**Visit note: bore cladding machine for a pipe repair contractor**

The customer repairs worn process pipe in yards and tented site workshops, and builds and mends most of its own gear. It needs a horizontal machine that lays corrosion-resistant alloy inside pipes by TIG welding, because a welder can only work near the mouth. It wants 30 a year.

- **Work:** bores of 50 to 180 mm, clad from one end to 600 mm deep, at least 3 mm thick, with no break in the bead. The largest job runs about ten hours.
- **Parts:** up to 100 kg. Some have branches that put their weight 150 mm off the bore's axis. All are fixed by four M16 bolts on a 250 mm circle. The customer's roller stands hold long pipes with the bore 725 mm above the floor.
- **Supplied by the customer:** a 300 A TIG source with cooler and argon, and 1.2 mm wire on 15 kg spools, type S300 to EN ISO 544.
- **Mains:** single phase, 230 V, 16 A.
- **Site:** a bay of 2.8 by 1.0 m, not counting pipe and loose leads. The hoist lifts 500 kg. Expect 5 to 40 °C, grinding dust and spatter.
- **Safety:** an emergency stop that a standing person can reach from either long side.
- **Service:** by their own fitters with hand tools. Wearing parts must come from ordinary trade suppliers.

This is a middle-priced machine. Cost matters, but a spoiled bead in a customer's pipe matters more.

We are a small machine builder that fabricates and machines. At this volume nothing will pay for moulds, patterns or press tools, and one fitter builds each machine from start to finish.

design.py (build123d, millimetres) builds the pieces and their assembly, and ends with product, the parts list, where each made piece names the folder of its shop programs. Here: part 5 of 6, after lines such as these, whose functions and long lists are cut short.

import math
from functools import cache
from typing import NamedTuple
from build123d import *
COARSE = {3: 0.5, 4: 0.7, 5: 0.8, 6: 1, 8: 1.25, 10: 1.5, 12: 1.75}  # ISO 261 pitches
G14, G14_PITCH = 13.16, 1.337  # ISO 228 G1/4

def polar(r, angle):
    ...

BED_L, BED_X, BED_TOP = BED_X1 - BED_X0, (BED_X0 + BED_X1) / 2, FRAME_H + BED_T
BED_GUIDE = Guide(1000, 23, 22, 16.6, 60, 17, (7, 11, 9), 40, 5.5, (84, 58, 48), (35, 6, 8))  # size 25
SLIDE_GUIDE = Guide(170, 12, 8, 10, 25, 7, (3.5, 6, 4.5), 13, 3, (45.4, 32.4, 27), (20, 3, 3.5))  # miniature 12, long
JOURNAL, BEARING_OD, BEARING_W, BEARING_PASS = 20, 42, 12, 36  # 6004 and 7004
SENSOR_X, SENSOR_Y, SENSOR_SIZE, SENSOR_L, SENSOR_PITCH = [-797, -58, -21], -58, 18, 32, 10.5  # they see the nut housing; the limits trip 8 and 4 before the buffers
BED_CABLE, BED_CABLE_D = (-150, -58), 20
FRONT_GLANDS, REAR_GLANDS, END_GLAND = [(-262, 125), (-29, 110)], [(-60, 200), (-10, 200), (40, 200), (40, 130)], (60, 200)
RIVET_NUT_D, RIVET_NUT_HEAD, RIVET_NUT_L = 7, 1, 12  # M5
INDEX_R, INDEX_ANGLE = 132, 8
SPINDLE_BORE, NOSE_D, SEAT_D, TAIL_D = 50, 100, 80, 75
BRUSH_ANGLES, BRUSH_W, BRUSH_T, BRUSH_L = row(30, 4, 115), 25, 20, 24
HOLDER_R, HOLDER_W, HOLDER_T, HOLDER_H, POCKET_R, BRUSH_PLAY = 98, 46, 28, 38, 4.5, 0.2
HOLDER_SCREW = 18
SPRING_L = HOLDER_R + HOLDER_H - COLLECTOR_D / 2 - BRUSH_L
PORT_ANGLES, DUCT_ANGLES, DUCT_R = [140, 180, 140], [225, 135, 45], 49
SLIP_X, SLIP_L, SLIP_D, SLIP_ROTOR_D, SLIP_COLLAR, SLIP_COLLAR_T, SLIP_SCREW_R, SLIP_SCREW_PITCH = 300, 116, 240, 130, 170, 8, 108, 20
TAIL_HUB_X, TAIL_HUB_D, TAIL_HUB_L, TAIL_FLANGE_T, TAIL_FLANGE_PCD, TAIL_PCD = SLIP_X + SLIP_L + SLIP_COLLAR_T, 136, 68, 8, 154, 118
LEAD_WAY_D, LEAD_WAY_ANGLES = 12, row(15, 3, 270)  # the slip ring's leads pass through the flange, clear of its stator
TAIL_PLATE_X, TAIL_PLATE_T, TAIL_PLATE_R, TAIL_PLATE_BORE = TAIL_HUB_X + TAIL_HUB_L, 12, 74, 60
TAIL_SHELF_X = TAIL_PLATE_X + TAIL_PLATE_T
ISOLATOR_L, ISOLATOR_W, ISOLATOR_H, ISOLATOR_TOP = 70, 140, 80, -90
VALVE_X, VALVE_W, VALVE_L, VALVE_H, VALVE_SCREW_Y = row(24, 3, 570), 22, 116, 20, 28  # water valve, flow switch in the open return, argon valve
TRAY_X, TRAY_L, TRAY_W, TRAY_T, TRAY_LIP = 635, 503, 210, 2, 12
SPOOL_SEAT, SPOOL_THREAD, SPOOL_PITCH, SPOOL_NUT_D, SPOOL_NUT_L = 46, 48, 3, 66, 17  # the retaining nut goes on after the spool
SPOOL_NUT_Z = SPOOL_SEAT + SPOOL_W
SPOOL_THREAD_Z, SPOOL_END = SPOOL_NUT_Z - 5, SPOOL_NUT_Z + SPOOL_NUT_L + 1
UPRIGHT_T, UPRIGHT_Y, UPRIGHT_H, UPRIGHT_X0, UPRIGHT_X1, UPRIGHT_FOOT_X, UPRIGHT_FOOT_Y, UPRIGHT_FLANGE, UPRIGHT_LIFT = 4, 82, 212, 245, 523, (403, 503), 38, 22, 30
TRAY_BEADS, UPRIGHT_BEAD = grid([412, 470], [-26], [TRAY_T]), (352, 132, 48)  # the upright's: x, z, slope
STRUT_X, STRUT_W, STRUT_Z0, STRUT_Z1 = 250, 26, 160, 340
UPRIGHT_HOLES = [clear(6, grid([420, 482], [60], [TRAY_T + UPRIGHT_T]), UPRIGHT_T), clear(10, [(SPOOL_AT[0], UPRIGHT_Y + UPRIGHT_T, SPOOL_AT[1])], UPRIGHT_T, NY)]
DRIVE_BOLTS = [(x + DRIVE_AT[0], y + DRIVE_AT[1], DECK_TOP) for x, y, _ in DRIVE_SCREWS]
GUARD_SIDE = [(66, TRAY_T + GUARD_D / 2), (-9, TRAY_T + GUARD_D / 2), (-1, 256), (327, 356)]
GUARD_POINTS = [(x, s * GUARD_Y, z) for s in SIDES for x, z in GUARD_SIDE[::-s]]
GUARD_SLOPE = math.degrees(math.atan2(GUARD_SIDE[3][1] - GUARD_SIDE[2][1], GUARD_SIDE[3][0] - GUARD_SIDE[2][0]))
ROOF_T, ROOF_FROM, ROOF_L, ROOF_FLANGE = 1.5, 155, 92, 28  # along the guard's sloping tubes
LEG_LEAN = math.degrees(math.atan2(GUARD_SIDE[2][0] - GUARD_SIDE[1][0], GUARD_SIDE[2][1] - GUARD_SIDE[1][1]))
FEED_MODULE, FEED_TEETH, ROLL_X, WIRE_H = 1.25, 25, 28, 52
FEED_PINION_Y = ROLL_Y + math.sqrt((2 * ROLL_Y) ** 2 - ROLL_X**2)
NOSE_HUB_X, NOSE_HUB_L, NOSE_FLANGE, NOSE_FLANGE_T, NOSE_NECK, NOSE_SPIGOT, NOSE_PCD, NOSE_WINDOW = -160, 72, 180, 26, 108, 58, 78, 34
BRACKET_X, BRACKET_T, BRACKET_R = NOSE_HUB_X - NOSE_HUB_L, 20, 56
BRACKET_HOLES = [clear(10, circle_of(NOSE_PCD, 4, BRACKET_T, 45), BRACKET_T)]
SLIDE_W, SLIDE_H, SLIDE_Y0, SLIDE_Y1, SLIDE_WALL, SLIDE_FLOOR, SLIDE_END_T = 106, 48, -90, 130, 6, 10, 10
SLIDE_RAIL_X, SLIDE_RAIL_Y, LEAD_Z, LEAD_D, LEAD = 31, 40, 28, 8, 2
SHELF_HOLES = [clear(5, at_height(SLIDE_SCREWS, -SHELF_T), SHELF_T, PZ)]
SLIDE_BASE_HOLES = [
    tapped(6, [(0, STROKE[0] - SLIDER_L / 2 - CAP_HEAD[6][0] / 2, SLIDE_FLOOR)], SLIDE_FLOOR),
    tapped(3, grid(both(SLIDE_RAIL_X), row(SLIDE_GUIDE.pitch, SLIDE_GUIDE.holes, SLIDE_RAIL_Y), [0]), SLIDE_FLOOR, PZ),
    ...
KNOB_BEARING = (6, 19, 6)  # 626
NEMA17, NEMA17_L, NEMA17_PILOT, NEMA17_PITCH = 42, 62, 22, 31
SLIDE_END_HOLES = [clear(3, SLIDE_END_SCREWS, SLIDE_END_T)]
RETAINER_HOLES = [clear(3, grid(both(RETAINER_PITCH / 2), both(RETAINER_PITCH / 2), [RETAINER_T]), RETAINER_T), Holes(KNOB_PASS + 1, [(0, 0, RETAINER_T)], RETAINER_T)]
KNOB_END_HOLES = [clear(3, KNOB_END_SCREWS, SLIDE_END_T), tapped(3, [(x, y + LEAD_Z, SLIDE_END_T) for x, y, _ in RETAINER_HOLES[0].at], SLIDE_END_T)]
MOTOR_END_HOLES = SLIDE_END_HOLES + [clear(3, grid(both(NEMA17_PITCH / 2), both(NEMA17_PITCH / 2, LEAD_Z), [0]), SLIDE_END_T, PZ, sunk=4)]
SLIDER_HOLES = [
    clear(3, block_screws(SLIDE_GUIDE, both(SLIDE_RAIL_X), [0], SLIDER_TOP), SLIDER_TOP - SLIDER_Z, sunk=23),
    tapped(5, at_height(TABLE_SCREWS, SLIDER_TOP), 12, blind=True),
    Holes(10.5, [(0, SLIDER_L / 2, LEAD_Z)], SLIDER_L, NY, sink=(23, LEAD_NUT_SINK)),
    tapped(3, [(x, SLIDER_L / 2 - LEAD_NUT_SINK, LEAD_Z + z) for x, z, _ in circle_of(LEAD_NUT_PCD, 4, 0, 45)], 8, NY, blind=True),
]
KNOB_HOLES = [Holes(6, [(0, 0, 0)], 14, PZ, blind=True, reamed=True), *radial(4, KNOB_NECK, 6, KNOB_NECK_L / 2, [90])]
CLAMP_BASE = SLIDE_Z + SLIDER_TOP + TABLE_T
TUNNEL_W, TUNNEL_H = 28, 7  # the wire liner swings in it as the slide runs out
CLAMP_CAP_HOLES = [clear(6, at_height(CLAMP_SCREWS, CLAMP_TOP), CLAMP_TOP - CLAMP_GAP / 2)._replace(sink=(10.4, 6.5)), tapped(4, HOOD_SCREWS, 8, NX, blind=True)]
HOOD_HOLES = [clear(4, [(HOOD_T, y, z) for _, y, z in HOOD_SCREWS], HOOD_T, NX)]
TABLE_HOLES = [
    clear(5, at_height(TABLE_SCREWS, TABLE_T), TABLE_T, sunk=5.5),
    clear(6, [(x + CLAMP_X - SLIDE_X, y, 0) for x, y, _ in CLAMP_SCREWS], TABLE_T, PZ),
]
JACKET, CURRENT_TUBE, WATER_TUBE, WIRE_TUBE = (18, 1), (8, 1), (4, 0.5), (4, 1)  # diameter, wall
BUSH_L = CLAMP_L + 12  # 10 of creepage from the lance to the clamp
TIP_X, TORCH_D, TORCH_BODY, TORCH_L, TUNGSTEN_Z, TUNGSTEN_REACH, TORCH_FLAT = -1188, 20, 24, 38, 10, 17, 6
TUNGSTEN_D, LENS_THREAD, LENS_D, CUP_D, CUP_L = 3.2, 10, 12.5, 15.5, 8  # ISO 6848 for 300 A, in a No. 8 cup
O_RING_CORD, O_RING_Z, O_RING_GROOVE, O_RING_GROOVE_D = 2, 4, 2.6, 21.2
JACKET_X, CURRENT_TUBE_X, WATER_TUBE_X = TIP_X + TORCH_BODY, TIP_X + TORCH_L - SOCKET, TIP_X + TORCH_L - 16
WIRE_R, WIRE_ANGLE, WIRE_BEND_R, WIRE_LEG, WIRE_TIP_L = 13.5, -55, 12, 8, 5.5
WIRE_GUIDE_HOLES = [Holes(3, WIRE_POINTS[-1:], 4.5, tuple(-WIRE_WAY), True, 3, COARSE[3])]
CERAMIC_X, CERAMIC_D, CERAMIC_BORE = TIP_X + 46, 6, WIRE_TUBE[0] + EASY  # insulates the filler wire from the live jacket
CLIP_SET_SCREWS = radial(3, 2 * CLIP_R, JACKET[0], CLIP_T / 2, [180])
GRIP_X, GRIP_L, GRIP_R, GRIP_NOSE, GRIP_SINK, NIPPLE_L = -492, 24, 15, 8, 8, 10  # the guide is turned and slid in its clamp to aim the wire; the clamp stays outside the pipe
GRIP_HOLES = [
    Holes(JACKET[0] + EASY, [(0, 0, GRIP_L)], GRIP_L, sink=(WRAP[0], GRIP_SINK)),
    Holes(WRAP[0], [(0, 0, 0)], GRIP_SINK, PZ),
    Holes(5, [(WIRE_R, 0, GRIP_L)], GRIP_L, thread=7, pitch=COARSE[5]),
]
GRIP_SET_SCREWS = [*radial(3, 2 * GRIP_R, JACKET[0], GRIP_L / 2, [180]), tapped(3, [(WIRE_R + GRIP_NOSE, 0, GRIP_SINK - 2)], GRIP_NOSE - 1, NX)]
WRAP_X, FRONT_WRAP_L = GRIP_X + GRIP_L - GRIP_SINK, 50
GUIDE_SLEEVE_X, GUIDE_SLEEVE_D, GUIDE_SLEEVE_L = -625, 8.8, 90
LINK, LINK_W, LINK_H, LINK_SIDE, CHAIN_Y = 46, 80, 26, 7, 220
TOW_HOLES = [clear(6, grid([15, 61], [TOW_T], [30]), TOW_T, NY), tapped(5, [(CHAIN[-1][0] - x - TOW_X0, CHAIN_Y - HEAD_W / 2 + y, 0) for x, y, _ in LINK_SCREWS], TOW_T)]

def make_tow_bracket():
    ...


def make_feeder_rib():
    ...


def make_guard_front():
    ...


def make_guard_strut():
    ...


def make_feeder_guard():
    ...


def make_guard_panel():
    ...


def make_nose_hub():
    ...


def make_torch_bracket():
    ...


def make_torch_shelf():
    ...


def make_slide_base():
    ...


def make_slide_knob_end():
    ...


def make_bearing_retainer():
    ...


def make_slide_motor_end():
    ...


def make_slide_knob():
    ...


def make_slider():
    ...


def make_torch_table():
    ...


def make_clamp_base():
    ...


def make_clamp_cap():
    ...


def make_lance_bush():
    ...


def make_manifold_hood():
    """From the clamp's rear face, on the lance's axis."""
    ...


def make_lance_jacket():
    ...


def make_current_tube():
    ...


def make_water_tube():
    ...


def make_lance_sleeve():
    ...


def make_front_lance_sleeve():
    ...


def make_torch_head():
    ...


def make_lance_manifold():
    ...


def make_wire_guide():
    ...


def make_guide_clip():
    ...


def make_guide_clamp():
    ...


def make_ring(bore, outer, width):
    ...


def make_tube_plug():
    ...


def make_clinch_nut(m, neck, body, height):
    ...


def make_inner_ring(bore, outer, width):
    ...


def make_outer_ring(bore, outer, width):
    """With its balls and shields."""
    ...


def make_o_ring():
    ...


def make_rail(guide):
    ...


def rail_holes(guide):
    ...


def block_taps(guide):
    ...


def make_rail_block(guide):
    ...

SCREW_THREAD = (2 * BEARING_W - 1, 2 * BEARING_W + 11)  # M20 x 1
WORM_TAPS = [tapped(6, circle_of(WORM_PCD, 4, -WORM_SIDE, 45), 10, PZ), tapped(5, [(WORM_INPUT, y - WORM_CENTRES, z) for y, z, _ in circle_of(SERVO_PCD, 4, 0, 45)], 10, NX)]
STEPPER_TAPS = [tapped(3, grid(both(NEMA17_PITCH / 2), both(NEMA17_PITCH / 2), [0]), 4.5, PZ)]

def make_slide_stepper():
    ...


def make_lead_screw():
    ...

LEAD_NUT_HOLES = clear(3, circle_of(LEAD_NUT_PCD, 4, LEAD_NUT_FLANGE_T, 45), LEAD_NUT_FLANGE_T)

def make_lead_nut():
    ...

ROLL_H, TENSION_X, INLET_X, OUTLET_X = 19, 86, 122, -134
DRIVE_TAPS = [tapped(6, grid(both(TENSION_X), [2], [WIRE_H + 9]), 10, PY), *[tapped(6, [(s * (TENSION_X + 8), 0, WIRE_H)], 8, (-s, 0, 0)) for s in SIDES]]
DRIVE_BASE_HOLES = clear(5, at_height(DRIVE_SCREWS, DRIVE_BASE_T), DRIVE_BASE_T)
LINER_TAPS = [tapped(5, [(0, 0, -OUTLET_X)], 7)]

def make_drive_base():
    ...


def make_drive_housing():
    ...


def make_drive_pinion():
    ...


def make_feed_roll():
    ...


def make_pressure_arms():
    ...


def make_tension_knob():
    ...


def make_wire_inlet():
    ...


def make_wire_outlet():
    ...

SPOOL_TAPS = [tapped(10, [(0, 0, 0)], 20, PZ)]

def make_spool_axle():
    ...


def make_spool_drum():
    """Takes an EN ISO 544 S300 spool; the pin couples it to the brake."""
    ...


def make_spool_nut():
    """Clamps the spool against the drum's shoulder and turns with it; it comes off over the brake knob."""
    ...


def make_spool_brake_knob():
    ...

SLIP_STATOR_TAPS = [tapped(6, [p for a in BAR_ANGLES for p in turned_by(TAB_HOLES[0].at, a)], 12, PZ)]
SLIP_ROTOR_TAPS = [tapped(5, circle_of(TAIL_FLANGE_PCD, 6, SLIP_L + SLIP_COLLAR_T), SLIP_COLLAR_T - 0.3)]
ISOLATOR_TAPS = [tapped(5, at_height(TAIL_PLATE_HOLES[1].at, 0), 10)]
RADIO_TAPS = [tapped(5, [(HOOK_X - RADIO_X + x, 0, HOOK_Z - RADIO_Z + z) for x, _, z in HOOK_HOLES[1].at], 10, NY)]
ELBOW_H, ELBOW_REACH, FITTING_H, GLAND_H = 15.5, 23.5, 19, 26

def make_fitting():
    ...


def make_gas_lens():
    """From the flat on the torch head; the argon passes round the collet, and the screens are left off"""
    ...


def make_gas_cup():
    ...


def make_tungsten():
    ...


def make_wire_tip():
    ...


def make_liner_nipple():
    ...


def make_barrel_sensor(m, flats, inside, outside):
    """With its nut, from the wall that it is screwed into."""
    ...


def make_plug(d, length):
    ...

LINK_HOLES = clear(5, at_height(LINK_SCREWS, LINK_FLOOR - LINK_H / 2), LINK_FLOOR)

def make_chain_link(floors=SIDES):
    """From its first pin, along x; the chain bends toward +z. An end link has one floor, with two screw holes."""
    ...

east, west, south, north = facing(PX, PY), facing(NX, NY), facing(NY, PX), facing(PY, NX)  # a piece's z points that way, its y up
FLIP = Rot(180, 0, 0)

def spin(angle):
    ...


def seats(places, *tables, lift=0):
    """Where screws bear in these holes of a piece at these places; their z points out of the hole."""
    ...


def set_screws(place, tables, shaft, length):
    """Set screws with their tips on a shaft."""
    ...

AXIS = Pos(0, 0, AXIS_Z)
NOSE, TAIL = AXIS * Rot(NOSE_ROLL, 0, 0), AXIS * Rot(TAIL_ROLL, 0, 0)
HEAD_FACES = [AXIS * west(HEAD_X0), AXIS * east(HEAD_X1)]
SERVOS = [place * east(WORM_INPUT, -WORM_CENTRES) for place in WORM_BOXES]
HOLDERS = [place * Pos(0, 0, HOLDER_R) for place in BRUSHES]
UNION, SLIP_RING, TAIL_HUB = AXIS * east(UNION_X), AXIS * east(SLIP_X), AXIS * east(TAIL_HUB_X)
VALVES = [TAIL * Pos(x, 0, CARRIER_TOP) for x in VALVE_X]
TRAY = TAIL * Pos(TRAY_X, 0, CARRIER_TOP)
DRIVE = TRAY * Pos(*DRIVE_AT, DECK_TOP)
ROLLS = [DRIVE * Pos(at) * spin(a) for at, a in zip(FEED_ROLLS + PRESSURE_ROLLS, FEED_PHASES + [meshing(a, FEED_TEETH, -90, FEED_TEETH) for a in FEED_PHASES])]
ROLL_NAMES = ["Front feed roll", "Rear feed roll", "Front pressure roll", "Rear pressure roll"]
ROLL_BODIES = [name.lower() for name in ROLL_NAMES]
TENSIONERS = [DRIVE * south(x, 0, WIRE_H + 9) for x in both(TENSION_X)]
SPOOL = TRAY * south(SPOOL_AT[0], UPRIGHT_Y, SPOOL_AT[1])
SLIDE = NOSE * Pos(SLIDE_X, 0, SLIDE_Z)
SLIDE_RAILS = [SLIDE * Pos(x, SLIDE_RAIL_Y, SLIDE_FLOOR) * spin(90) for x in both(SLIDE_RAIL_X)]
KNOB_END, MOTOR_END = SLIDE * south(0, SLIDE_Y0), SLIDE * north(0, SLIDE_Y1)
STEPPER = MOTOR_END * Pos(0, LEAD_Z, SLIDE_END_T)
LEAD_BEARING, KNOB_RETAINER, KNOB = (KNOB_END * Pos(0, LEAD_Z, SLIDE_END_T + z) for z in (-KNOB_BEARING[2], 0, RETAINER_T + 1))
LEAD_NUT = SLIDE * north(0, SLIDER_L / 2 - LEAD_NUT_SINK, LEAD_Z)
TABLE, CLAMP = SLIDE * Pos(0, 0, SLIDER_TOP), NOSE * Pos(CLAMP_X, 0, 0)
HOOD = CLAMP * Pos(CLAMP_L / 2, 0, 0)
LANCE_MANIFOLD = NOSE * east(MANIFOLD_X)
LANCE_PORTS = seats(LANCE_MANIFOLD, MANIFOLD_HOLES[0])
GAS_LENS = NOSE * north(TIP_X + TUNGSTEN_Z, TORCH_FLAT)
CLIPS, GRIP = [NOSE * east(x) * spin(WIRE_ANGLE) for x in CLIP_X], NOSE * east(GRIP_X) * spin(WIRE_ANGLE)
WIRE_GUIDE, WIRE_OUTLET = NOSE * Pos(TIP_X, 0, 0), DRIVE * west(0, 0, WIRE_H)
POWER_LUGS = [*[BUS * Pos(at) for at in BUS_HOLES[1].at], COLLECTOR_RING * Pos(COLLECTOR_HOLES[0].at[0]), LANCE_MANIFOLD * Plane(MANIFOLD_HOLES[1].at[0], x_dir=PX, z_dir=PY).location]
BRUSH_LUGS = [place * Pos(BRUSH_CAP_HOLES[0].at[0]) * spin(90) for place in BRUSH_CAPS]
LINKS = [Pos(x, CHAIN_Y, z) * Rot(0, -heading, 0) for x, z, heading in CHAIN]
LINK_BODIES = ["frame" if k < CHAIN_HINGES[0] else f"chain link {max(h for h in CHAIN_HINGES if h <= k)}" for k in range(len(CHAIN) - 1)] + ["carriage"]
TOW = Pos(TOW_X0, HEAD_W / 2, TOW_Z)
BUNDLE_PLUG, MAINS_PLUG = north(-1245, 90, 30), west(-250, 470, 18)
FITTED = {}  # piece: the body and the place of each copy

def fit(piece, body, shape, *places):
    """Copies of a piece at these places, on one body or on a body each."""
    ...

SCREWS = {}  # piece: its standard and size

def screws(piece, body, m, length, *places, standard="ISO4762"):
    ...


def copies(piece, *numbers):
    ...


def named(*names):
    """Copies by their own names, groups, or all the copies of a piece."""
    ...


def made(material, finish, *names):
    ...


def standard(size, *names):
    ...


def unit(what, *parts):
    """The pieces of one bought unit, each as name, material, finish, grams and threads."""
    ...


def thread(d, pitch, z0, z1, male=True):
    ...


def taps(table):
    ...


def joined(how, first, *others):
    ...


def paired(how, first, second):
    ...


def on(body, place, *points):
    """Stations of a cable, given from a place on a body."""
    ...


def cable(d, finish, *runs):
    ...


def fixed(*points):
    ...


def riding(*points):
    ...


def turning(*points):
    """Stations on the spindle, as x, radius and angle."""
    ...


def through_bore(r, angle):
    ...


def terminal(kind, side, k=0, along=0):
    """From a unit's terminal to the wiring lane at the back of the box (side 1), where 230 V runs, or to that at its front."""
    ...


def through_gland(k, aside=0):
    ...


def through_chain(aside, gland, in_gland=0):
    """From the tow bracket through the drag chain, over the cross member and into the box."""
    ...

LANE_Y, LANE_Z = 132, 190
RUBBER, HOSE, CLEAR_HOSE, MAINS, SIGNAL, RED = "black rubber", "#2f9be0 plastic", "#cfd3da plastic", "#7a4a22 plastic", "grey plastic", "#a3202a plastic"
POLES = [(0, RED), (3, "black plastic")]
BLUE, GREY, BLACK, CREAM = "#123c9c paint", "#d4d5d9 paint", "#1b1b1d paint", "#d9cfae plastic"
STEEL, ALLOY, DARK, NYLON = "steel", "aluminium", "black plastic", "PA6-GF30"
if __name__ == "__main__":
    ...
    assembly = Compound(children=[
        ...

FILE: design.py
        *fit("Feeder rib", "spindle", make_feeder_rib(), *[TRAY * Pos(at) * spin(90) for at in TRAY_BEADS], TRAY * south(UPRIGHT_BEAD[0], UPRIGHT_Y, UPRIGHT_BEAD[1]) * spin(UPRIGHT_BEAD[2])),  # Feeder rib
        *fit("Feeder guard", "spindle", make_feeder_guard(), TRAY),  # Feeder guard
        *fit("Guard plug", "spindle", make_tube_plug(), *[TRAY * east(*GUARD_POINTS[k]) for k in (0, -1)]),  # Guard plug
        *fit("Guard strut", "spindle", make_guard_strut(), TRAY * south(STRUT_X, UPRIGHT_Y, STRUT_Z0)),  # Guard strut
        *fit("Guard panel", "spindle", make_guard_panel(), TRAY * Pos(GUARD_SIDE[2][0], 0, GUARD_SIDE[2][1]) * Rot(0, -GUARD_SLOPE, 0) * Pos(ROOF_FROM, 0, 0) * spin(-90)),  # Guard panel
        *fit("Guard front", "spindle", make_guard_front(), TRAY * Pos(GUARD_SIDE[1][0], 0, GUARD_SIDE[1][1]) * Rot(0, LEG_LEAN, 0) * east(0)),  # Guard front
        *fit("Deck nut", "spindle", make_clinch_nut(5, 6.4, 8.7, 2), *[TRAY * Pos(x, y, z - TRAY_T) * FLIP for x, y, z in DRIVE_BOLTS]),  # Deck nut
        *fit("Wire drive base", "spindle", make_drive_base(), DRIVE),  # Wire drive base
        *screws("Wire drive screw", "spindle", 5, 12, *seats(DRIVE, DRIVE_BASE_HOLES)),  # Wire drive screw
        *fit("Wire drive housing", "spindle", make_drive_housing(), DRIVE),  # Wire drive housing
        *fit("Wire drive pinion", "wire feed", make_drive_pinion(), DRIVE * Pos(0, FEED_PINION_Y)),  # Wire drive pinion
        *fit("Front feed roll", ROLL_BODIES[0], make_feed_roll(), ROLLS[0]),  # Front feed roll
        *fit("Rear feed roll", ROLL_BODIES[1], make_feed_roll(), ROLLS[1]),  # Rear feed roll
        *fit("Front pressure roll", ROLL_BODIES[2], make_feed_roll(), ROLLS[2]),  # Front pressure roll
        *fit("Rear pressure roll", ROLL_BODIES[3], make_feed_roll(), ROLLS[3]),  # Rear pressure roll
        *fit("Pressure arms", "spindle", make_pressure_arms(), DRIVE),  # Pressure arms
        *fit("Front tension knob", "spindle", make_tension_knob(), TENSIONERS[0]),  # Front tension knob
        *fit("Rear tension knob", "spindle", make_tension_knob(), TENSIONERS[1]),  # Rear tension knob
        *fit("Wire inlet", "spindle", make_wire_inlet(), DRIVE * east(0, 0, WIRE_H)),  # Wire inlet
        *fit("Wire outlet", "spindle", make_wire_outlet(), WIRE_OUTLET),  # Wire outlet
        *fit("Spool axle", "spindle", make_spool_axle(), SPOOL),  # Spool axle
        *fit("Spool drum", "spool", make_spool_drum(), SPOOL),  # Spool drum
        *fit("Spool nut", "spool", make_spool_nut(), SPOOL * Pos(0, 0, SPOOL_NUT_Z)),  # Spool nut
        *fit("Spool brake knob", "spindle", make_spool_brake_knob(), SPOOL),  # Spool brake knob
        *screws("Spool axle screw", "spindle", 10, 20, *seats(TRAY, UPRIGHT_HOLES[1])),  # Spool axle screw
        *fit("Nose hub", "spindle", make_nose_hub(), NOSE * west(NOSE_HUB_X)),  # Nose hub
        *fit("Torch bracket", "spindle", make_torch_bracket(), NOSE * west(BRACKET_X)),  # Torch bracket
        *screws("Nose screw", "spindle", 10, 100, *seats(NOSE * west(BRACKET_X), *BRACKET_HOLES)),  # Nose screw
        *fit("Torch shelf", "spindle", make_torch_shelf(), SLIDE),  # Torch shelf
        *fit("Slide base", "spindle", make_slide_base(), SLIDE),  # Slide base
        *screws("Slide base screw", "spindle", 5, 20, *seats(SLIDE, *SHELF_HOLES)),  # Slide base screw
        *screws("Slide stop screw", "spindle", 6, 8, *seats(SLIDE, SLIDE_BASE_HOLES[0])),  # Slide stop screw
        *fit("Slide rail", "spindle", make_rail(SLIDE_GUIDE), *SLIDE_RAILS),  # Slide rail
        *screws("Slide rail screw", "spindle", 3, 10, *seats(SLIDE_RAILS, rail_holes(SLIDE_GUIDE))),  # Slide rail screw
        *fit("Slide block", "torch", make_rail_block(SLIDE_GUIDE), *[rail * Pos(-SLIDE_RAIL_Y, 0, 0) for rail in SLIDE_RAILS]),  # Slide block
        *fit("Slide knob end", "spindle", make_slide_knob_end(), KNOB_END),  # Slide knob end
        *fit("Slide motor end", "spindle", make_slide_motor_end(), MOTOR_END),  # Slide motor end
        *screws("Slide end screw", "spindle", 3, 16, *seats(KNOB_END, KNOB_END_HOLES[0]), *seats(MOTOR_END, *SLIDE_END_HOLES)),  # Slide end screw
        *fit("Slide stepper", "spindle", make_slide_stepper(), STEPPER),  # Slide stepper
        *screws("Stepper screw", "spindle", 3, 10, *seats(MOTOR_END, MOTOR_END_HOLES[1])),  # Stepper screw
        *fit("Lead screw", "lead screw", make_lead_screw(), STEPPER),  # Lead screw
        *fit("Lead nut", "torch", make_lead_nut(), LEAD_NUT),  # Lead nut
        *screws("Lead nut screw", "torch", 3, 10, *seats(LEAD_NUT, LEAD_NUT_HOLES)),  # Lead nut screw
        *fit("Knob bearing outer ring", "spindle", make_outer_ring(*KNOB_BEARING), LEAD_BEARING),  # Knob bearing outer ring
        *fit("Knob bearing inner ring", "lead screw", make_inner_ring(*KNOB_BEARING), LEAD_BEARING),  # Knob bearing inner ring
        *fit("Bearing retainer", "spindle", make_bearing_retainer(), KNOB_RETAINER),  # Bearing retainer
        *screws("Retainer screw", "spindle", 3, 10, *seats(KNOB_RETAINER, RETAINER_HOLES[0])),  # Retainer screw
        *fit("Slide home sensor", "spindle", make_barrel_sensor(8, 13, SLIDE_WALL, 14), *seats(SLIDE, SLIDE_BASE_HOLES[-1])),  # Slide home sensor
        *fit("Slide knob", "lead screw", make_slide_knob(), KNOB),  # Slide knob
        *screws("Knob set screw", "lead screw", 4, 8, *set_screws(KNOB, KNOB_HOLES[1:], KNOB_BEARING[0], 8), standard="ISO4026"),  # Knob set screw
        *fit("Slider", "torch", make_slider(), SLIDE),  # Slider
        *screws("Slider screw", "torch", 3, 25, *seats(SLIDE, SLIDER_HOLES[0])),  # Slider screw
        *fit("Torch table", "torch", make_torch_table(), TABLE),  # Torch table
        *screws("Table screw", "torch", 5, 20, *seats(TABLE, TABLE_HOLES[0])),  # Table screw
        *fit("Clamp base", "torch", make_clamp_base(), CLAMP),  # Clamp base
        *fit("Clamp cap", "torch", make_clamp_cap(), CLAMP),  # Clamp cap
        *screws("Clamp base screw", "torch", 6, 25, *seats(TABLE, TABLE_HOLES[1])),  # Clamp base screw
        *screws("Clamp screw", "torch", 6, 50, *seats(CLAMP, CLAMP_CAP_HOLES[0])),  # Clamp screw
        *fit("Lance bush", "torch", make_lance_bush(), CLAMP * east(-BUSH_L / 2)),  # Lance bush
        *fit("Manifold hood", "torch", make_manifold_hood(), HOOD),  # Manifold hood
        *screws("Hood screw", "torch", 4, 10, *seats(HOOD, *HOOD_HOLES)),  # Hood screw
        *fit("Lance manifold", "torch", make_lance_manifold(), LANCE_MANIFOLD),  # Lance manifold
        *fit("Lance fitting", "torch", make_fitting(), *LANCE_PORTS),  # Lance fitting
        *fit("Water tube", "torch", make_water_tube(), NOSE * east(WATER_TUBE_X)),  # Water tube
        *fit("Current tube", "torch", make_current_tube(), NOSE * east(CURRENT_TUBE_X)),  # Current tube
        *fit("Lance jacket", "torch", make_lance_jacket(), NOSE * east(JACKET_X)),  # Lance jacket
        *fit("Jacket O-ring", "torch", make_o_ring(), LANCE_MANIFOLD * Pos(0, 0, O_RING_Z)),  # Jacket O-ring
        *fit("Lance sleeve", "torch", make_lance_sleeve(), NOSE * east(WRAP_X)),  # Lance sleeve
        *fit("Front lance sleeve", "torch", make_front_lance_sleeve(), NOSE * west(GRIP_X + GRIP_SINK)),  # Front lance sleeve
        *fit("Guide clamp", "torch", make_guide_clamp(), GRIP),  # Guide clamp
        *screws("Guide clamp screw", "torch", 3, 6, *set_screws(GRIP, GRIP_SET_SCREWS[:1], JACKET[0], 6), *set_screws(GRIP * Pos(WIRE_R, 0, 0), GRIP_SET_SCREWS[1:], WIRE_TUBE[0], 6), standard="ISO4026"),  # Guide clamp screw
        *fit("Guide clip", "torch", make_guide_clip(), *CLIPS),  # Guide clip
        *screws("Guide clip screw", "torch", 3, 3, *[s for clip in CLIPS for s in set_screws(clip, CLIP_SET_SCREWS, JACKET[0], 3)], standard="ISO4026"),  # Guide clip screw
        *fit("Wire guide", "torch", make_wire_guide(), WIRE_GUIDE),  # Wire guide
        *fit("Wire tip", "torch", make_wire_tip(), *seats(WIRE_GUIDE, *WIRE_GUIDE_HOLES)),  # Wire tip
        *fit("Guide insulator", "torch", make_ring(CERAMIC_BORE, CERAMIC_D, GRIP_X - CERAMIC_X), NOSE * east(CERAMIC_X, *polar(WIRE_R, WIRE_ANGLE))),  # Guide insulator
        *fit("Liner nipple", ["spindle", "torch"], make_liner_nipple(), *seats(WIRE_OUTLET, *LINER_TAPS), *seats(GRIP, GRIP_HOLES[2])),  # Liner nipple
        *fit("Guide sleeve", "torch", make_ring(CERAMIC_D, GUIDE_SLEEVE_D, GUIDE_SLEEVE_L), NOSE * east(GUIDE_SLEEVE_X, *polar(WIRE_R, WIRE_ANGLE))),  # Guide sleeve
        *fit("Torch head", "torch", make_torch_head(), NOSE * east(TIP_X)),  # Torch head
        *fit("Gas lens", "torch", make_gas_lens(), GAS_LENS),  # Gas lens
        *fit("Gas cup", "torch", make_gas_cup(), GAS_LENS),  # Gas cup
        *fit("Tungsten", "torch", make_tungsten(), GAS_LENS),  # Tungsten
        *fit("Tow bracket", "carriage", make_tow_bracket(), TOW),  # Tow bracket
        *screws("Tow screw", "carriage", 6, 12, *seats(TOW, TOW_HOLES[0])),  # Tow screw
        *fit("Chain fixed end", "frame", make_chain_link([-1]), LINKS[0]),  # Chain fixed end
        *fit("Chain link", LINK_BODIES[1:-1], make_chain_link(), *LINKS[1:-1]),  # Chain link
        *fit("Chain moving end", "carriage", make_chain_link([1]), LINKS[-1]),  # Chain moving end
        *screws("Chain screw", ["frame"] * 2 + ["carriage"] * 2, 5, 8, *seats([LINKS[0], LINKS[-1] * FLIP], LINK_HOLES), standard="ISO7380"),  # Chain screw
        *fit("Bundle connector", "frame", make_plug(60, 90), BUNDLE_PLUG),  # Bundle connector
        *fit("Mains plug", "frame", make_plug(36, 60), MAINS_PLUG),  # Mains plug
    ])

    pieces = {
        **made("mild steel S235", BLUE, "Front top rail", "Rear top rail", "Top end", "Corner post", "Middle post", "Lower rail", "Lower end", "Cross member", "Lifting lug",
               "Runner", "Runner cap", "Crush sleeve", "Bed bearer", "Chain shelf", "Ring plate", "Stand gusset", "Stand foot bar", "Stand tie"),
        **made("mild steel S235", GREY, "Bed plate", "Bed wall", "Bed filler", "Bed end", "Headstock foot", "Headstock front plate", "Headstock rear plate",
               "Headstock near side", "Headstock far side", "Spool upright", "Upright web", "Feeder rib", "Feeder guard", "Guard strut"),

        **made("mild steel S235", BLACK, "Carriage plate", "Headstock cover", "Torque bar", "Torque bar foot", "Torque tab", "Tail plate", "Tail shelf", "Tail rib",
               "Torch bracket", "Torch shelf", "Tow bracket"),
        **made("mild steel S235", "zinc steel", "Feed torque arm", "Spindle torque arm"),
        **made("steel DC01", GREY, "Box tub", "Box left end", "Box right end", "Box lid", "Box door", "Feeder tray", "Feeder deck", "Guard panel", "Guard front"),
        **made("structural steel S355", "#3c3d42 paint", "Way cover"),
        **made("steel DC01", BLACK, "Receiver bracket"),
        **made("galvanised steel DX51D", "zinc steel", "Mounting plate"),
        **made("steel C45", "blackened steel", "Nut housing", "Bearing cartridge", "Spindle wheel", "Pinion", "Pinion sleeve"),
        **made("steel C45", STEEL, "Spindle", "Pinion shaft"),
        **made("aluminium 6061-T6", ALLOY, "Saddle", "Bearing cap", "Feed neck", "Spindle neck", "Front seal cap", "Rear seal cap", "Union housing", "Union stay", "Feeder carrier", "Nose hub",
               "Slide base", "Slide knob end", "Slide motor end", "Slide knob", "Bearing retainer", "Slider", "Torch table", "Clamp base", "Clamp cap"),
        **made("aluminium 6061-T6", "#1e1e22 anodised", "Box hanger", "Collector hub", "Union cover", "Tail hub"),
        **made("stainless steel 304", "stainless steel", "Union rotor", "Lance jacket", "Wire guide", "Guide clip", "Brush spring"),
        **made("phosphor bronze", "bronze", "Collector ring"),
        **made("brass C360", "brass", "Brush holder", "Lance manifold"),
        **made("brass C260", "brass", "Brush cap"),
        **made("copper", "copper", "Bus bar", "Torch head", "Current tube", "Water tube"),
        **made("phenolic laminate", CREAM, "Collector insulator", "Brush yoke", "Brush pillar", "Terminal base", "Lance bush", "Guide clamp"),
        **made("PTFE", "white plastic", "Lance sleeve", "Front lance sleeve"),
        **made("acetal (POM)", "white plastic", "Hose guide ring", "Cover glide"),
        **made("PA12", DARK, "Manifold hood"),
        **made("FR4", "green plastic", "Feeder board"),
        **{name: {"bought": size} for name, size in SCREWS.items()},  # with medium thread lock on the drives, the carriage and all that turns, but not at terminals
        **standard("TAPPING 4.2x9.5", "Lid screw", "Door screw", "Outlet screw"),
        **standard("ISO7089 M6", "Collector washer"),
        **standard("ISO7089 M8", "Yoke washer", "Bed washer"),
        **standard("ISO7089 M10", "Stand washer"),
        **standard("ISO7089 M12", "Headstock washer"),
        **standard("ISO10511 M4", "Fan nut"),
        **standard("ISO7040 M5", "Holder nut", "Earth nut"),
        **standard("ISO7040 M8", "Bed nut"),
        **standard("STUD M5x10", "Earth stud"),
        **standard("ISO2338 6x16", "Bed dowel"),
        **standard("ISO2338 8x40", "Headstock dowel"),
        **standard("CLINCH M5", "Deck nut"),
        **standard("CLINCH M6", "Hanger nut"),
        **standard("STANDOFF M3x12", "Board standoff"),
        **standard("STANDOFF M5x8", "Plate standoff"),
        **standard("BEARING 6004", "Ball bearing outer ring", "Ball bearing inner ring"),
        **standard("BEARING 626", "Knob bearing outer ring", "Knob bearing inner ring"),
        **standard("ORING 18x2", "Jacket O-ring"),
        **unit("rotary glide ring 120 x 123 x 3, carbon-fibre PTFE, for water and dry gas on soft shafts", ("Union seal", "PTFE", DARK, 3.5)),
        **unit("FKM energiser 123 x 2.62 for a glide ring", ("Union seal energiser", "rubber FKM", RUBBER, 4)),
        **unit("angular contact ball bearing 7004 2RS, 20 x 42 x 12", ("Thrust bearing outer ring", STEEL, STEEL, 46), ("Thrust bearing inner ring", STEEL, STEEL, 22)),
        **unit("thin-section ball bearing 6824 2RS, 120 x 150 x 16", ("Union bearing outer ring", STEEL, STEEL, 360), ("Union bearing inner ring", STEEL, STEEL, 210)),
        **unit("taper roller bearing 30216, 80 x 140 x 28.25", ("Spindle bearing cup", STEEL, STEEL, 528), ("Spindle bearing cone", STEEL, STEEL, 1072)),
        **unit("rotary shaft seal 100 x 120 x 12, type A, nbr", ("Front seal", "rubber NBR", "black rubber", 68)),
        **unit("rotary shaft seal 75 x 100 x 10, type A, nbr", ("Rear seal", "rubber NBR", "black rubber", 54)),
        **unit("lock nut KMK 4 with locking insert, M20 x 1", ("Screw lock nut", STEEL, STEEL, 30, thread(JOURNAL, 1, 0, 9, False))),
        **unit("precision lock nut M80 x 2, 105 x 18, with holes for a face spanner and axial locking screws", ("Spindle lock nut", STEEL, STEEL, 460, thread(SEAT_D, 2, 0, 18, False))),
        **unit("blind rivet nut M5, flat head, sheet 0.5-3, steel", ("Rivet nut", STEEL, "zinc steel", 2, thread(5, 0.8, -6.5, -RIVET_NUT_L, False))),
        **unit("shim rings 10 x 16, steel, DIN 988, 0.1 to 1 thick, in a pack of 2 mm", ("Stand shim", STEEL, STEEL, 1.9)),
        **unit("large washer ISO 7093 M8, 8.4 x 24 x 2", ("Tab washer", STEEL, "zinc steel", 6)),
        **unit("half of a two-part anti-vibration bush with steel core, M8, for a 16 mm hole in 6 mm plate", ("Tab bush", "rubber NBR", RUBBER, 3)),
        **unit("rubber grommet for a 20 mm hole, 20 x 15, 1.5 mm panel", ("Lid grommet", "rubber", RUBBER, 1.9)),
        **unit("rubber sleeve grommet for a 20 mm hole, bore 16, 12 long", ("Sleeve grommet", "rubber", RUBBER, 2.2)),
        **unit("silicone sleeve 6 x 8.8, 90 long", ("Guide sleeve", "silicone", RUBBER, 3.5)),
        **unit("alumina tube 6 x 4.1, 650 long", ("Guide insulator", "ceramic", "white plastic", 37)),
        **unit("wire guide tip M3 for 1.2 wire, CuCrZr", ("Wire tip", "copper", "copper", 0.5, thread(3, COARSE[3], 0, -3))),
        **unit("swivel nipple M5, crimped on a 5 x 2 wire liner", ("Liner nipple", "brass", "brass", 1.8, thread(5, COARSE[5], 0, -6))),
        **unit("tube end plug, ribbed, for tube dia. 16 x 1-2", ("Guard plug", "LDPE", "grey plastic", 1.5)),
        **unit("crimp ring terminal M5, bare, 1.5-2.5 mm2", ("Earth lug", "copper", "tin", 0.8)),
        **unit("shaft circlip DIN 471 20 x 1.2, groove 19 x 1.3", ("Circlip", "spring steel", "blackened steel", 1.5)),
        **unit("parallel key DIN6885 A 6 x 6 x 25, steel C45", ("Drive key", STEEL, STEEL, 7)),
        **unit("parallel key DIN6885 A 14 x 9 x 40, steel C45", ("Spindle key", STEEL, STEEL, 37)),
        **unit("rubber buffer mount 40 x 40 M8", ("Buffer", "rubber NR", "black rubber", 85, thread(8, 1.25, 0, -18))),
        **unit("profile rail and carriage 25, standard, 1000 long, 26.5 kN", ("Guide rail", STEEL, STEEL, 3210), ("Guide block", STEEL, STEEL, 510, *taps(block_taps(BED_GUIDE)))),
        **unit("profile rail and carriage miniature 12, long, 170 long, 3.72 kN", ("Slide rail", STEEL, STEEL, 110), ("Slide block", STEEL, STEEL, 54, *taps(block_taps(SLIDE_GUIDE)))),
        **unit("ball screw and nut 25 x 10, thread 1045 long, 29 kN", ("Ball screw", STEEL, STEEL, 4400, thread(JOURNAL, 1, *SCREW_THREAD)), ("Ball nut", STEEL, STEEL, 572)),
        **unit("worm gearbox NMRV 040, 20:1, 39 N m, hollow shaft 18", ("Feed gearbox", ALLOY, ALLOY, 1550, *taps(WORM_TAPS)), ("Feed gearbox plug", STEEL, "blackened steel", 20),
               ("Feed worm wheel", "bronze", STEEL, 480), ("Feed worm", STEEL, STEEL, 300)),
        **unit("self-locking worm gearbox NMRV 040, 80:1, 40 N m at 500 rpm in, hollow shaft 18", ("Spindle gearbox", ALLOY, ALLOY, 1550, *taps(WORM_TAPS)), ("Spindle gearbox plug", STEEL, "blackened steel", 20),
               ("Spindle worm wheel", "bronze", STEEL, 480), ("Spindle worm", STEEL, STEEL, 300)),
        **unit("AC servo motor 60 mm, 230 V 400 W 2.8 A, 1.27 N m, 3000 rpm, with 17-bit absolute encoder",
               ("Servo motor", ALLOY, ALLOY, 850), ("Servo encoder", NYLON, DARK, 70), ("Servo rotor", STEEL, STEEL, 380)),
        **unit("NEMA 17 stepper motor 24 V 1.5 A, 0.4 N m, with rear shaft through its encoder, Tr8 x 2 lead screw and nut", ("Slide stepper", STEEL, BLACK, 300, *taps(STEPPER_TAPS)),
               ("Lead screw", STEEL, STEEL, 190), ("Lead nut", "bronze", "bronze", 12)),
        **unit("four-roll wire drive for 0.8 to 1.6 wire, with worm gear motor 24 V 60 W and encoder", ("Wire drive base", NYLON, DARK, 140), ("Wire drive housing", ALLOY, "#4a4a4e paint", 1600, *taps(DRIVE_TAPS)),
               ("Wire drive pinion", STEEL, "blackened steel", 130), *[(roll, STEEL, STEEL, 95) for roll in ROLL_NAMES], ("Pressure arms", ALLOY, "#8c8c90 paint", 80),
               *[(knob, NYLON, DARK, 53, thread(6, 1, 0, -12)) for knob in ("Front tension knob", "Rear tension knob")],
               ("Wire inlet", NYLON, DARK, 9, thread(6, 1, TENSION_X + 8, TENSION_X + 1)), ("Wire outlet", "brass", "brass", 75, thread(6, 1, TENSION_X + 8, TENSION_X + 1), *taps(LINER_TAPS))),
        **unit("spool hub 50 mm with friction brake, driving pin and retaining nut, for 15 kg spools in any attitude", ("Spool axle", ALLOY, ALLOY, 380, *taps(SPOOL_TAPS)),
               ("Spool drum", NYLON, DARK, 250, thread(SPOOL_THREAD, SPOOL_PITCH, SPOOL_THREAD_Z, SPOOL_END)),
               ("Spool nut", NYLON, DARK, 25, thread(SPOOL_THREAD, SPOOL_PITCH, 0, SPOOL_NUT_L, False)), ("Spool brake knob", NYLON, DARK, 25)),
        **unit("through-bore slip ring 75 mm, 30 ways, 10 A 250 V", ("Slip ring stator", ALLOY, BLACK, 3300, *taps(SLIP_STATOR_TAPS)), ("Slip ring rotor", ALLOY, BLACK, 2700, *taps(SLIP_ROTOR_TAPS))),
        **unit("copper-graphite brush 25 x 20 x 24, 90 A", ("Brush", "graphite", "#4a3a32 plastic", 60)),
        **unit("tubular cable lug 16 mm2, M5", ("Brush lug", "copper", "copper", 6)),
        **unit("tubular cable lug 70 mm2, M8", ("Power lug", "copper", "copper", 24)),
        **unit("tubular cable lug 50 mm2, M8", ("Bond lug", "copper", "copper", 20)),
        **unit("push-in elbow G1/4, 8 mm tube, swivelling, 10 bar", ("Hose elbow", "brass", "white plastic", 21, thread(G14, G14_PITCH, 0, -7))),
        **unit("push-in pneumatic fitting M6, 6 mm tube, straight, 10 bar", ("Lance fitting", "brass", "nickel", 11, thread(6, 1, 0, -5))),
        **unit("solenoid valve 2/2, 24 V 4 W, 8 bar, for water and gas, push-in ports 8 and 6", ("Valve", ALLOY, ALLOY, 130), ("Valve coil", NYLON, DARK, 55)),
        **unit("flow switch for water, sprung piston for any attitude, reed contact 24 V that closes above 0.7 l/min, push-in ports 8 and 6", ("Flow switch", "POM", "grey plastic", 95)),
        **unit("stubby TIG gas lens kit M10 x 1, with No. 8 alumina cup and 3.2 mm tungsten", ("Gas lens", "copper", "copper", 5, thread(LENS_THREAD, 1, 0, -7)),
               ("Gas cup", "ceramic", "#d98a94 plastic", 2), ("Tungsten", "tungsten", STEEL, 2.8)),
        **unit("arc voltage isolator 24 V 5 W, filtered, 0-100 V to 4-20 mA, with touch sensing for lift starts", ("Arc voltage isolator", "ABS", "#2a2a2c plastic", 900, *taps(ISOLATOR_TAPS))),
        **unit("inductive proximity sensor 18 x 18 x 32, 24 V PNP, 5 mm", ("Limit sensor", NYLON, DARK, 25)),
        **unit("inductive proximity sensor M12 x 1, 24 V PNP, 4 mm", ("Index sensor", "brass", "nickel", 30, thread(12, 1, 0, -40))),
        **unit("inductive proximity sensor M8 x 1, short, 24 V PNP, 2 mm on all metals", ("Slide home sensor", "brass", "nickel", 9, thread(8, 1, 0, -SLIDE_WALL))),
        **unit("radio remote control receiver 24 V 5 W, with emergency stop button", ("Radio receiver", NYLON, "#e08a1e plastic", 900, *taps(RADIO_TAPS)), ("Emergency stop", "PC", "red plastic", 20)),
        **unit("emergency stop button in a 68 x 68 box with cable gland, 40 mm head, 2 NC", ("Stop station base", "PC", "grey plastic", 45), ("Stop station lid", "PC", "yellow plastic", 35), ("Stop station button", "PC", "red plastic", 80)),
        **unit("axial fan 120 x 120 x 25, 24 V, 135 m3/h", ("Fan", "PBT-GF30", DARK, 101), ("Fan impeller", "PBT-GF30", DARK, 70)),
        **unit("filter guard for 120 mm fans: finger guard, mat and clip-on cover", ("Fan grille", "ABS", DARK, 55), ("Fan filter mat", "PA6", "dark grey plastic", 3), ("Fan filter cover", "ABS", DARK, 10)),
        **unit("filter guard for 80 mm fans: finger guard, mat and clip-on cover", ("Outlet grille", "ABS", DARK, 14), ("Outlet filter mat", "PA6", "dark grey plastic", 1), ("Outlet filter cover", "ABS", DARK, 7)),
        **unit("filter mat 520 x 90 x 5, with self-adhesive edge", ("Door filter mat", "PA6", "dark grey plastic", 8)),
        **unit("cable gland M20 x 1.5, cable 7 to 13 mm, nylon, IP68", ("Cable gland", "PA6", DARK, 11, thread(20, 1.5, 0, -8))),  # with a multi-hole insert where thin cables share one
        **unit("gland lock nut M20 x 1.5, nylon", ("Gland nut", "PA6", DARK, 2, thread(20, 1.5, 0, 6, False))),
        **unit("DIN rail EN 60715 TH35 x 7.5, 440 long", ("DIN rail", STEEL, "zinc steel", 150)),
        **unit("DIN rail terminal blocks 2.5 mm2, 10 ways with earth terminal", ("Terminal strip", "PA6", "grey plastic", 95)),
        **unit("circuit breaker 2-pole C10, 230 V 10 A, DIN rail", ("Circuit breaker", "PA6", "white plastic", 220)),
        **unit("contactor 3-pole 12 A, coil 24 V, DIN rail", ("Contactor", "PA6", "grey plastic", 380)),
        **unit("emergency stop safety relay 24 V, two channels, DIN rail", ("Safety relay", "PC", "yellow plastic", 190)),
        **unit("power supply 230 V to 24 V 10 A 240 W, DIN rail", ("Power supply", ALLOY, ALLOY, 1000)),
        **unit("PLC 24 V, 24 inputs, 16 outputs, 2 analogue inputs 4-20 mA, 2 analogue outputs, 4 pulse axes, DIN rail", ("PLC", "PC", "dark grey plastic", 450)),
        **unit("mains filter 250 V 10 A", ("Mains filter", STEEL, "zinc steel", 250)),
        **unit("servo drive 230 V 400 W, 2.8 A, 8.4 A peak, with safe torque off", ("Servo drive", ALLOY, "dark grey plastic", 900)),
        **unit("closed-loop stepper drive 24 V 3 A", ("Stepper drive", ALLOY, BLACK, 280)),
        **unit("four-quadrant DC speed controller 24 V 5 A, with current limit, encoder input and its own fuse", ("Wire speed controller", ALLOY, BLACK, 230)),
        **unit("drag chain 26 x 80, pitch 46, radius 75, with end brackets", ("Chain fixed end", NYLON, DARK, 26), ("Chain link", NYLON, DARK, 35), ("Chain moving end", NYLON, DARK, 26)),
        **unit("hose package connector: 300 A, argon, water out and back", ("Bundle connector", NYLON, DARK, 420)),
        **unit("mains plug 250 V 16 A with earth", ("Mains plug", "PVC", DARK, 70)),
    }
    for name in ("Circlip", "Lid grommet", "Union seal"):
        pieces[name]["flexible"] = True

    bodies = {}
    for piece, fitted in FITTED.items():
        for copy, (body, _) in zip(copies(piece), fitted):
            bodies.setdefault(body, []).append(copy)

    chain = named("Chain fixed end", "Chain link", "Chain moving end")
    joins = [
        # MIG welds; the sheet of the box and the feeder is TIG-welded
        *joined("weld", "Front top rail", "Top end", "Cross member", "Corner post-1", "Corner post-3", "Middle post-1", "Lifting lug-1", "Lifting lug-3"),
        *joined("weld", "Rear top rail", "Top end", "Cross member", "Corner post-2", "Corner post-4", "Middle post-2", "Lifting lug-2", "Lifting lug-4"),
        *joined("weld", "Lower rail-1", "Corner post-1", "Corner post-3", "Middle post-1"),
        *joined("weld", "Lower rail-2", "Corner post-2", "Corner post-4", "Middle post-2"),
        *[pair for end in ("Lower end", "Top end") for pair in paired("weld", copies(end, 1, 1, 2, 2), ["Corner post"])],
        *joined("weld", "Runner", "Top end-1", "Cross member", "Bed bearer"),
        *paired("weld", copies("Runner", 1, 2, 1, 1, 2, 2) + copies("Cross member", 1, 1), ["Runner cap", "Crush sleeve"]),  # dressed flush
        *joined("weld", "Cross member", "Chain shelf"),
        *joined("weld", "Stand gusset", "Ring plate", "Stand foot bar", "Stand tie"),
        *joined("weld", "Bed plate", "Bed wall"),
        *paired("weld", ["Bed wall"], ["Bed filler"]),
        *joined("weld", "Box tub", "Box left end", "Box right end"),
        *joined("weld", "Headstock foot", "Headstock front plate", "Headstock rear plate", "Headstock near side", "Headstock far side"),
        *joined("weld", "Headstock front plate", "Headstock near side", "Headstock far side"),
        *joined("weld", "Headstock rear plate", "Headstock near side", "Headstock far side"),
        *paired("weld", ["Torque bar"], ["Torque bar foot"]),
        *joined("weld", "Tail plate", "Tail shelf", "Tail rib"),
        *joined("weld", "Tail shelf", "Tail rib"),
        *joined("weld", "Torch bracket", "Torch shelf"),
        *joined("weld", "Feeder tray", "Feeder deck", "Spool upright", "Feeder guard", *copies("Feeder rib", 1, 2)),
        *joined("weld", "Spool upright", "Upright web", "Feeder rib-3"),
        *joined("weld", "Guard strut", "Spool upright", "Feeder guard"),
        *joined("weld", "Feeder guard", "Guard panel", "Guard front"),
        # silver-brazed by torch
        *joined("solder", "Lance manifold", "Current tube", "Water tube"),
        *joined("solder", "Torch head", "Current tube"),
        *joined("glue", "Wire guide", "Guide insulator"),  # alumina cement, at the rear end only
        *joined("glue", "Box door", "Door filter mat"),  # by the mat's own adhesive edge
        # heat-resistant epoxy
        *joined("glue", "Lance bush", "Lance jacket"),
        *joined("glue", "Collector hub", "Collector insulator"),
        *joined("crimp", "Front top rail", "Rivet nut"),
        *joined("press", "Tail plate", "Sleeve grommet"),
        *joined("press", "Feeder guard", "Guard plug"),
        *joined("press", "Guide insulator", "Guide sleeve"),
        *joined("press", "Lance manifold", "Jacket O-ring"),  # squeezed by 20%
        *joined("press", "Bed plate", "Bed dowel"),
        *joined("press", "Carriage plate", "Headstock dowel"),
        *joined("press", "Box tub", "Hanger nut", "Plate standoff", "Earth stud"),
        *joined("press", "Mounting plate", "Board standoff"),
        *joined("press", "Feeder deck", "Deck nut"),
        *paired("press", ["Bearing cartridge", "Front seal cap", "Rear seal cap"], ["Spindle bearing cup", "Front seal", "Rear seal"]),
        *joined("press", "Union rotor", "Union bearing inner ring"),
        *joined("press", "Union housing", "Union seal energiser"),
        *paired("press", ["Union seal energiser"], ["Union seal"]),
        *joined("press", "Pinion shaft", "Ball bearing inner ring-2", "Ball bearing inner ring-3"),
        *paired("press", ["Slide knob end", "Lead screw"], ["Knob bearing outer ring", "Knob bearing inner ring"]),
        *joined("press", "Spindle", "Spindle bearing cone"),
        *joined("press", "Gas lens", "Gas cup", "Tungsten"),  # the kit's cup is screwed on, and its collet grips the tungsten
        *joined("clamp", "Clamp cap", "Lance bush"),
        *[[a, b, "linked"] for k, (a, b) in enumerate(zip(chain, chain[1:])) if LINK_BODIES[k] == LINK_BODIES[k + 1]],  # links that the bend never reaches move as one
        *joined("snap", "Box lid", "Lid grommet"),
        *joined("snap", "DIN rail", "Terminal strip", "Circuit breaker", "Contactor", "Safety relay", "Power supply", "PLC"),
    ]

    # Supplies
    #   230 V, 10 A: plug, terminal strip, breaker, filter; from there to the power supply, and through both contactors to the servo drives.
    #   24 V, 10 A: power supply to PLC, safety relay, receiver, fan and feeder board; through both contactors' third poles to the wire speed controller and the stepper drive.
    #   Earth: plug to terminal strip, which bonds the mounting plate by its rail; a wire each to box, bed, frame and headstock. No mains goes to what turns.
    #   A 50 mm2 bond from headstock to frame carries a welding fault's current past those wires and the guides' balls.
    #   Welding current, 300 A in 70 mm2, from the TIG source in its own cabinet: connector, bus bar, pigtails, brushes, collector ring, manifold, current tube, tungsten;
    #   the source's work lead is clamped to the pipe. Argon and cooling water come in the same sleeve, and pass the union and a valve each; the water's return is never shut.
    # Loads
    #   Feed and spindle servos, 2.8 A, 8.4 A peak, and their encoders: a servo drive each; the spindle's cables run in the drag chain. No brakes: the bed is level, and the spindle's worm locks itself.
    #   By the multicore and the slip ring: slide stepper, 1.5 A, and its encoder: stepper drive; wire motor, 2.5 A, and its encoder: wire speed controller, which holds it to 5 A,
    #   brakes it and draws the wire back at each arc's end; two valves and the arc voltage isolator, 0.2 A each: feeder board, a fuse each.
    #   Limit, home and index sensors, the flow switch and the radio receiver: PLC inputs. The PLC gives the source its enable only while the flow switch is closed.
    #   The isolator reads between the manifold and a core from the source's work terminal, and feeds the PLC's analogue input, by which the slide holds the arc's length.
    #   The slide strikes the arc by touching the wall at 15 A and lifting off: there is no high frequency on the machine.
    #   All three stop buttons and the receiver's stop contacts lie in series on the safety relay, which drops both contactors and breaks the source's enable in the control lead;
    #   water and argon run on. The hand transmitter, with the operator's own stop button, is left out with the source.
    SLEEVE = riding((45, -225, 597), (14, -225, 557), (-22, -227, 505), (-62, -252, 425), (-12, -345, 395), (42, -432, 332), (52, -436, 229), (18, -436, 143), (-73, -430, 90), (-200, -428, 50),
                    (-339, -428, 30))  # this much slides along the front rail, and the run on the floor is its slack
    SLEEVE += fixed((-1120, -430, 30), (-1195, -428, 42), (-1226, -385, 60), (-1228, -250, 92), (-1243, -60, 40), (-1245, 90, 30))
    LOOP = on("spindle", NOSE, (-209, 0, -62), (-209, 0, -100), (-211, -2, -170), (-214, 62, -215), (-218, 135, -160), (-226, 160, -60), (-236, 172, 40), (-270, 150, 88))  # slack for the slide's stroke
    TO_FITTINGS = [on("torch", seat, (0, 0, FITTING_H + 40), (0, 0, FITTING_H + 12), (0, 0, FITTING_H - 8)) for seat in LANCE_PORTS[::-1]]  # in the union's order
    FROM_ELBOWS = [on(body, place, (ELBOW_REACH - 8, 0, ELBOW_H), (ELBOW_REACH + 6, 0, ELBOW_H)) for body, place in FITTED["Hose elbow"]]
    FROM_SLIP_RING = [turning(*[(TAIL_HUB_X + x, TAIL_FLANGE_PCD / 2, angle) for x in (-1, TAIL_FLANGE_T + 12)]) for angle in LEAD_WAY_ANGLES]
    THROUGH_TAIL_PLATE = on("spindle", TAIL, (TAIL_PLATE_X - 6, -85, -60), (TAIL_SHELF_X + 6, -85, -60))
    FROM_BUS = [on("carriage", lug, (27, 0, 8.2), (38, 0, 8.2)) for lug in POWER_LUGS[:2]]
    TO_MANIFOLD = on("torch", POWER_LUGS[3], (75, 0, 10), (42, 0, 8.2), (27, 0, 8.2))
    COUPLERS = {0: riding((182, -138, 738), (179, -144, 708)), 2: riding((230, -130, 765), (226, -140, 733))}
    GAS_COUPLER = riding((272, -170, 583), (241, -170, 612))
    TO_EARTHS = [on(body, lug, (32, 0, 3), (17, 0, 2.2)) for body, lug in FITTED["Earth lug"]]
    TO_BONDS = [on(body, lug, (42, 0, 8), (27, 0, 7.2)) for body, lug in FITTED["Bond lug"]]
    FROM_NIPPLES = [on(body, place, (0, 0, 2), (0, 0, NIPPLE_L + 4)) for body, place in FITTED["Liner nipple"]]
    # The liner lies loose in the spindle, in waves that are drawn out as the slide runs to its end.
    LINER_WAVES = turning((516, 8, 280), (400, 21, 90), (290, 9, 270), (180, 21, 90), (65, 21, 180), (-65, 21, 0), (-180, 21, 280))
    DOWN_TO_BOX = on("frame", Pos(*BED_CABLE, 0), (0, 0, BED_TOP - 6), (0, 0, 290), (0, 0, 252), (0, -2, 238))
    MULTICORE_END = fixed((-40, -LANE_Y, 170), (-255, -LANE_Y, 165))
    CONTROL_LEAD = fixed((-520, -LANE_Y - 10, 130), (-70, -LANE_Y - 10, 112)) + through_gland(1)[::-1]
    CONTROL_LEAD += fixed((-36, -290, 96), (-110, -354, 86), (-1080, -354, 86), (-1145, -335, 58), (-1190, -285, 52), (-1228, -170, 56)) + SLEEVE[-2:]  # tied behind the lower rail

    def to_brush(angle):
        """The leads loop out behind their holders."""
        return on("carriage", AXIS, *[(x, *polar(r, a)) for x, r, a in ((40, 186, (86 + angle) / 2), (76, 176, (43 + 2.5 * angle) / 3 - 5), (88, 158, angle - 7))])

    def from_sensor(x, sensor):
        """Out of its top, and between nut housing and blocks to the hole in the bed."""
        way = math.copysign(1, BED_CABLE[0] - x)
        y, z = SENSOR_Y - 10, BED_TOP + (2 if way > 0 else 24)
        return on("frame", sensor, (0, -10, SENSOR_SIZE), (0, -10, SENSOR_SIZE + 4)) + fixed((x + 14 * way, y, BED_TOP + 28), (x + 50 * way, y, z), (BED_CABLE[0] - 24 * way, y + 4, z + 2))

    def through_nose(r, angle):
        return through_bore(r, angle) + on("spindle", NOSE, (-198, 0, -10), (-209, 0, -36)) + LOOP

    SLIDE_LEAD = FROM_SLIP_RING[0] + THROUGH_TAIL_PLATE + on("spindle", TAIL, (548, -70, -42), (550, -20, -24)) + through_nose(17, 315)[:8] + on("spindle", NOSE, (-250, -10, -190), (-300, 50, -225))
    cables = [
        # welding current, argon and water
        cable(50, "black fabric", SLEEVE),
        cable(16, RUBBER, FROM_BUS[0], riding((48, -85, 900), (84, -142, 868), (132, -152, 846), (170, -154, 795), (177, -158, 731), (160, -164, 672), (105, -200, 634)), SLEEVE),
        *[cable(7, RUBBER, FROM_BUS[1], to_brush(angle), on("carriage", lug, (28, 0, 5), (17, 0, 4.2))) for angle, lug in zip(BRUSH_ANGLES, BRUSH_LUGS)],
        *[cable(4.5, "copper", on("carriage", holder, (0, 0, HOLDER_H - SPRING_L + 3), (0, 0, HOLDER_H + 6), (-7, 0, HOLDER_H + 16), (4 - HOLDER_SCREW, 0, HOLDER_H + 7))) for holder in HOLDERS],  # pigtails
        cable(15, RUBBER, on("spindle", POWER_LUGS[2], (27, 0, 8.2), (36, 0, 8.2)), turning((66, 94, 330), (76, 104, 5), (90, 116, 38), (100, 112, 66), (103, 90, 82), (103, 57, 90), (90, 25, 90), (58, 12, 90)),
              through_nose(12, 90)[2:], TO_MANIFOLD),
        cable(5, RUBBER, on("spindle", TAIL, (470, -ISOLATOR_W / 2, -125), (470, -88, -120), (470, -92, -82)), THROUGH_TAIL_PLATE, on("spindle", TAIL, (548, -70, -30), (548, -24, -12)),
              through_nose(8.5, 225), TO_MANIFOLD),  # senses the arc's voltage behind the brushes
        cable(5, "black plastic", riding(*[(40, *at) for at in ((-124, 660), (-106, 645), (-118, 624), (-212, 563), (-248, 570), (-246, 612), (-124, 660))])),  # strap: the torque bar takes the bundle's pull
        *[cable(8, HOSE, FROM_ELBOWS[k], coupler) for k, coupler in COUPLERS.items()],
        *[cable(15, "white plastic", coupler) for coupler in COUPLERS.values()],
        cable(8, CLEAR_HOSE, COUPLERS[0], riding((172, -152, 680), (120, -190, 628)), SLEEVE),
        cable(8, HOSE, FROM_ELBOWS[1], riding((195, -150, 664), (130, -195, 622)), SLEEVE),
        cable(8, CLEAR_HOSE, COUPLERS[2], riding((212, -160, 668), (140, -195, 618)), SLEEVE),
        cable(10, HOSE, riding((304, -170, 532)), GAS_COUPLER, riding((175, -178, 644), (100, -212, 622)), SLEEVE),  # backing gas for the pipe
        cable(18, "white plastic", GAS_COUPLER),
        cable(26, RUBBER, on("carriage", POWER_LUGS[0], (20, 0, 8.2), (44, 0, 8.2))),  # boot over the lug's barrel
        cable(56, "black plastic", riding((-11, -226.5, 521), (-15, -226.5, 515))),  # tie round the bundle
        *[cable(8, HOSE, start_of, turning((94, 84, angle + 45), (88, 90, angle + 80), (86, 84, angle + 115), (86, 62, angle + 133), (86, 42, angle + 135),
                                           (93.5, 23.5, angle + 135), (112, 16, angle + 135)), through_bore(16, angle + 135)[1::-1],
                on("spindle", TAIL, (x - 4, 45, 8), (x + 6, 105, 2), (x + 6, 108, -30), (x, 58, -44), (x, 48, -66), (x, 48, -82)))
          for start_of, angle, x in zip(FROM_ELBOWS[3:], DUCT_ANGLES, VALVE_X)],
        *[cable(6, RUBBER, on("spindle", TAIL, (x, -48, -82), (x, -48, -66), (x - 10, -30, -30)), through_nose(17, angle), end) for x, angle, end in zip(VALVE_X, DUCT_ANGLES, TO_FITTINGS)],
        cable(28, "black fabric", LOOP),
        cable(5, "white plastic", FROM_NIPPLES[0], LINER_WAVES, on("spindle", NOSE, (BRACKET_X - 12, 14, -16)), on("torch", CLAMP, (0, 8, CLAMP_BASE + TUNNEL_H / 2)), FROM_NIPPLES[1][::-1]),  # wire liner
        # what turns with the spindle
        cable(6, RUBBER, SLIDE_LEAD, on("spindle", NOSE, (-385, 130, -160)), on("spindle", STEPPER, (NEMA17 / 2 + 44, -18, 43), (NEMA17 / 2 + 18, 0, 43), (NEMA17 / 2 + 6, 0, 43))),
        cable(3, RUBBER, SLIDE_LEAD, on("spindle", NOSE, (-285, 140, -150), (-266, 150, -105), (-260, 100, -88)), on("spindle", SLIDE * Pos(SLIDE_BASE_HOLES[-1].at[0]), (25, 16, 0), (22, 3, 0), (14, 0, 0))),
        cable(6, RUBBER, FROM_SLIP_RING[1], THROUGH_TAIL_PLATE, on("spindle", TAIL, (590, -78, -62), (640, -50, -72), (655, 10, -72)), on("spindle", DRIVE, (-84, 88, 30), (-30, 98, 33), (-14, 98, 33))),
        *[cable(2.5, finish, FROM_SLIP_RING[2], THROUGH_TAIL_PLATE, on("spindle", valve, (-12, -66, 62 - pole), (-9, -30, 42 - pole), (-6, -17, 38 - pole))) for valve in VALVES for pole, finish in POLES],
        cable(5, "white plastic", FROM_SLIP_RING[1], on("spindle", TAIL, (459, -60, -67), (462, -80, -83), (455, -98, -112), (450, -88, -138), (450, -ISOLATOR_W / 2, -142))),
        # servos, slip ring and sensors
        *[cable(6, RUBBER, on("frame", SERVOS[0], (0, 41, z), (0, 50, z), (0, 66, z - 22)), fixed((280, 20, 250 - z / 2), (200, END_GLAND[0], END_GLAND[1] + 4)), through_gland(6, side * 3.2),
                fixed((0, side * 100, 205), (-150, side * LANE_Y, 210)), terminal("servo", side, 1, 4)[::-1]) for z, side in ((63, 1), (91, -1))],
        *[cable(6, RUBBER, on("carriage", SERVOS[1], (0, 41, z), (0, 52, z)), riding((150, z + 36, 490), (115, 160, 528), (20, 190, 540), (-20, CHAIN_Y + aside - 6, 505)), through_chain(aside, 0, side * 3.2),
                fixed((-85, side * 60 + 70, 205), (-210, side * (LANE_Y + 8), 212)), terminal("servo", side, 0, 4)[::-1]) for z, side, aside in ((63, 1, -2), (91, -1, 5))],
        cable(6, SIGNAL, on("carriage", HEAD_FACES[1] * Pos(polar(INDEX_R, INDEX_ANGLE)), (0, 0, 22), (0, 0, 32)), riding((26, 160, 700), (0, 185, 590), (-24, CHAIN_Y + 6, 510)), through_chain(12, 1, 3.2),
              fixed((-14, -60, 200), (-80, -LANE_Y - 10, 180), (-540, -LANE_Y - 10, 180)), terminal("plc", -1, along=36)[::-1]),
        cable(12, SIGNAL, on("carriage", SLIP_RING * spin(-25), (SLIP_D / 2 - 2, 0, 24), (SLIP_D / 2 + 12, 0, 24)), riding((280, 165, 636), (150, 185, 590), (20, 215, 562), (-34, CHAIN_Y + 20, 518)), through_chain(26, 2),
              fixed((36, -40, 196)), MULTICORE_END, terminal("board", -1, along=20)[::-1]),
        cable(4, SIGNAL, MULTICORE_END, fixed((-530, -LANE_Y, 170)), terminal("plc", -1, along=18)[::-1]),  # cores of the arc voltage, the flow switch and the slide's sensor
        cable(6, SIGNAL, MULTICORE_END, terminal("wire", -1, along=4)[::-1]),  # cores of the wire motor and its encoder
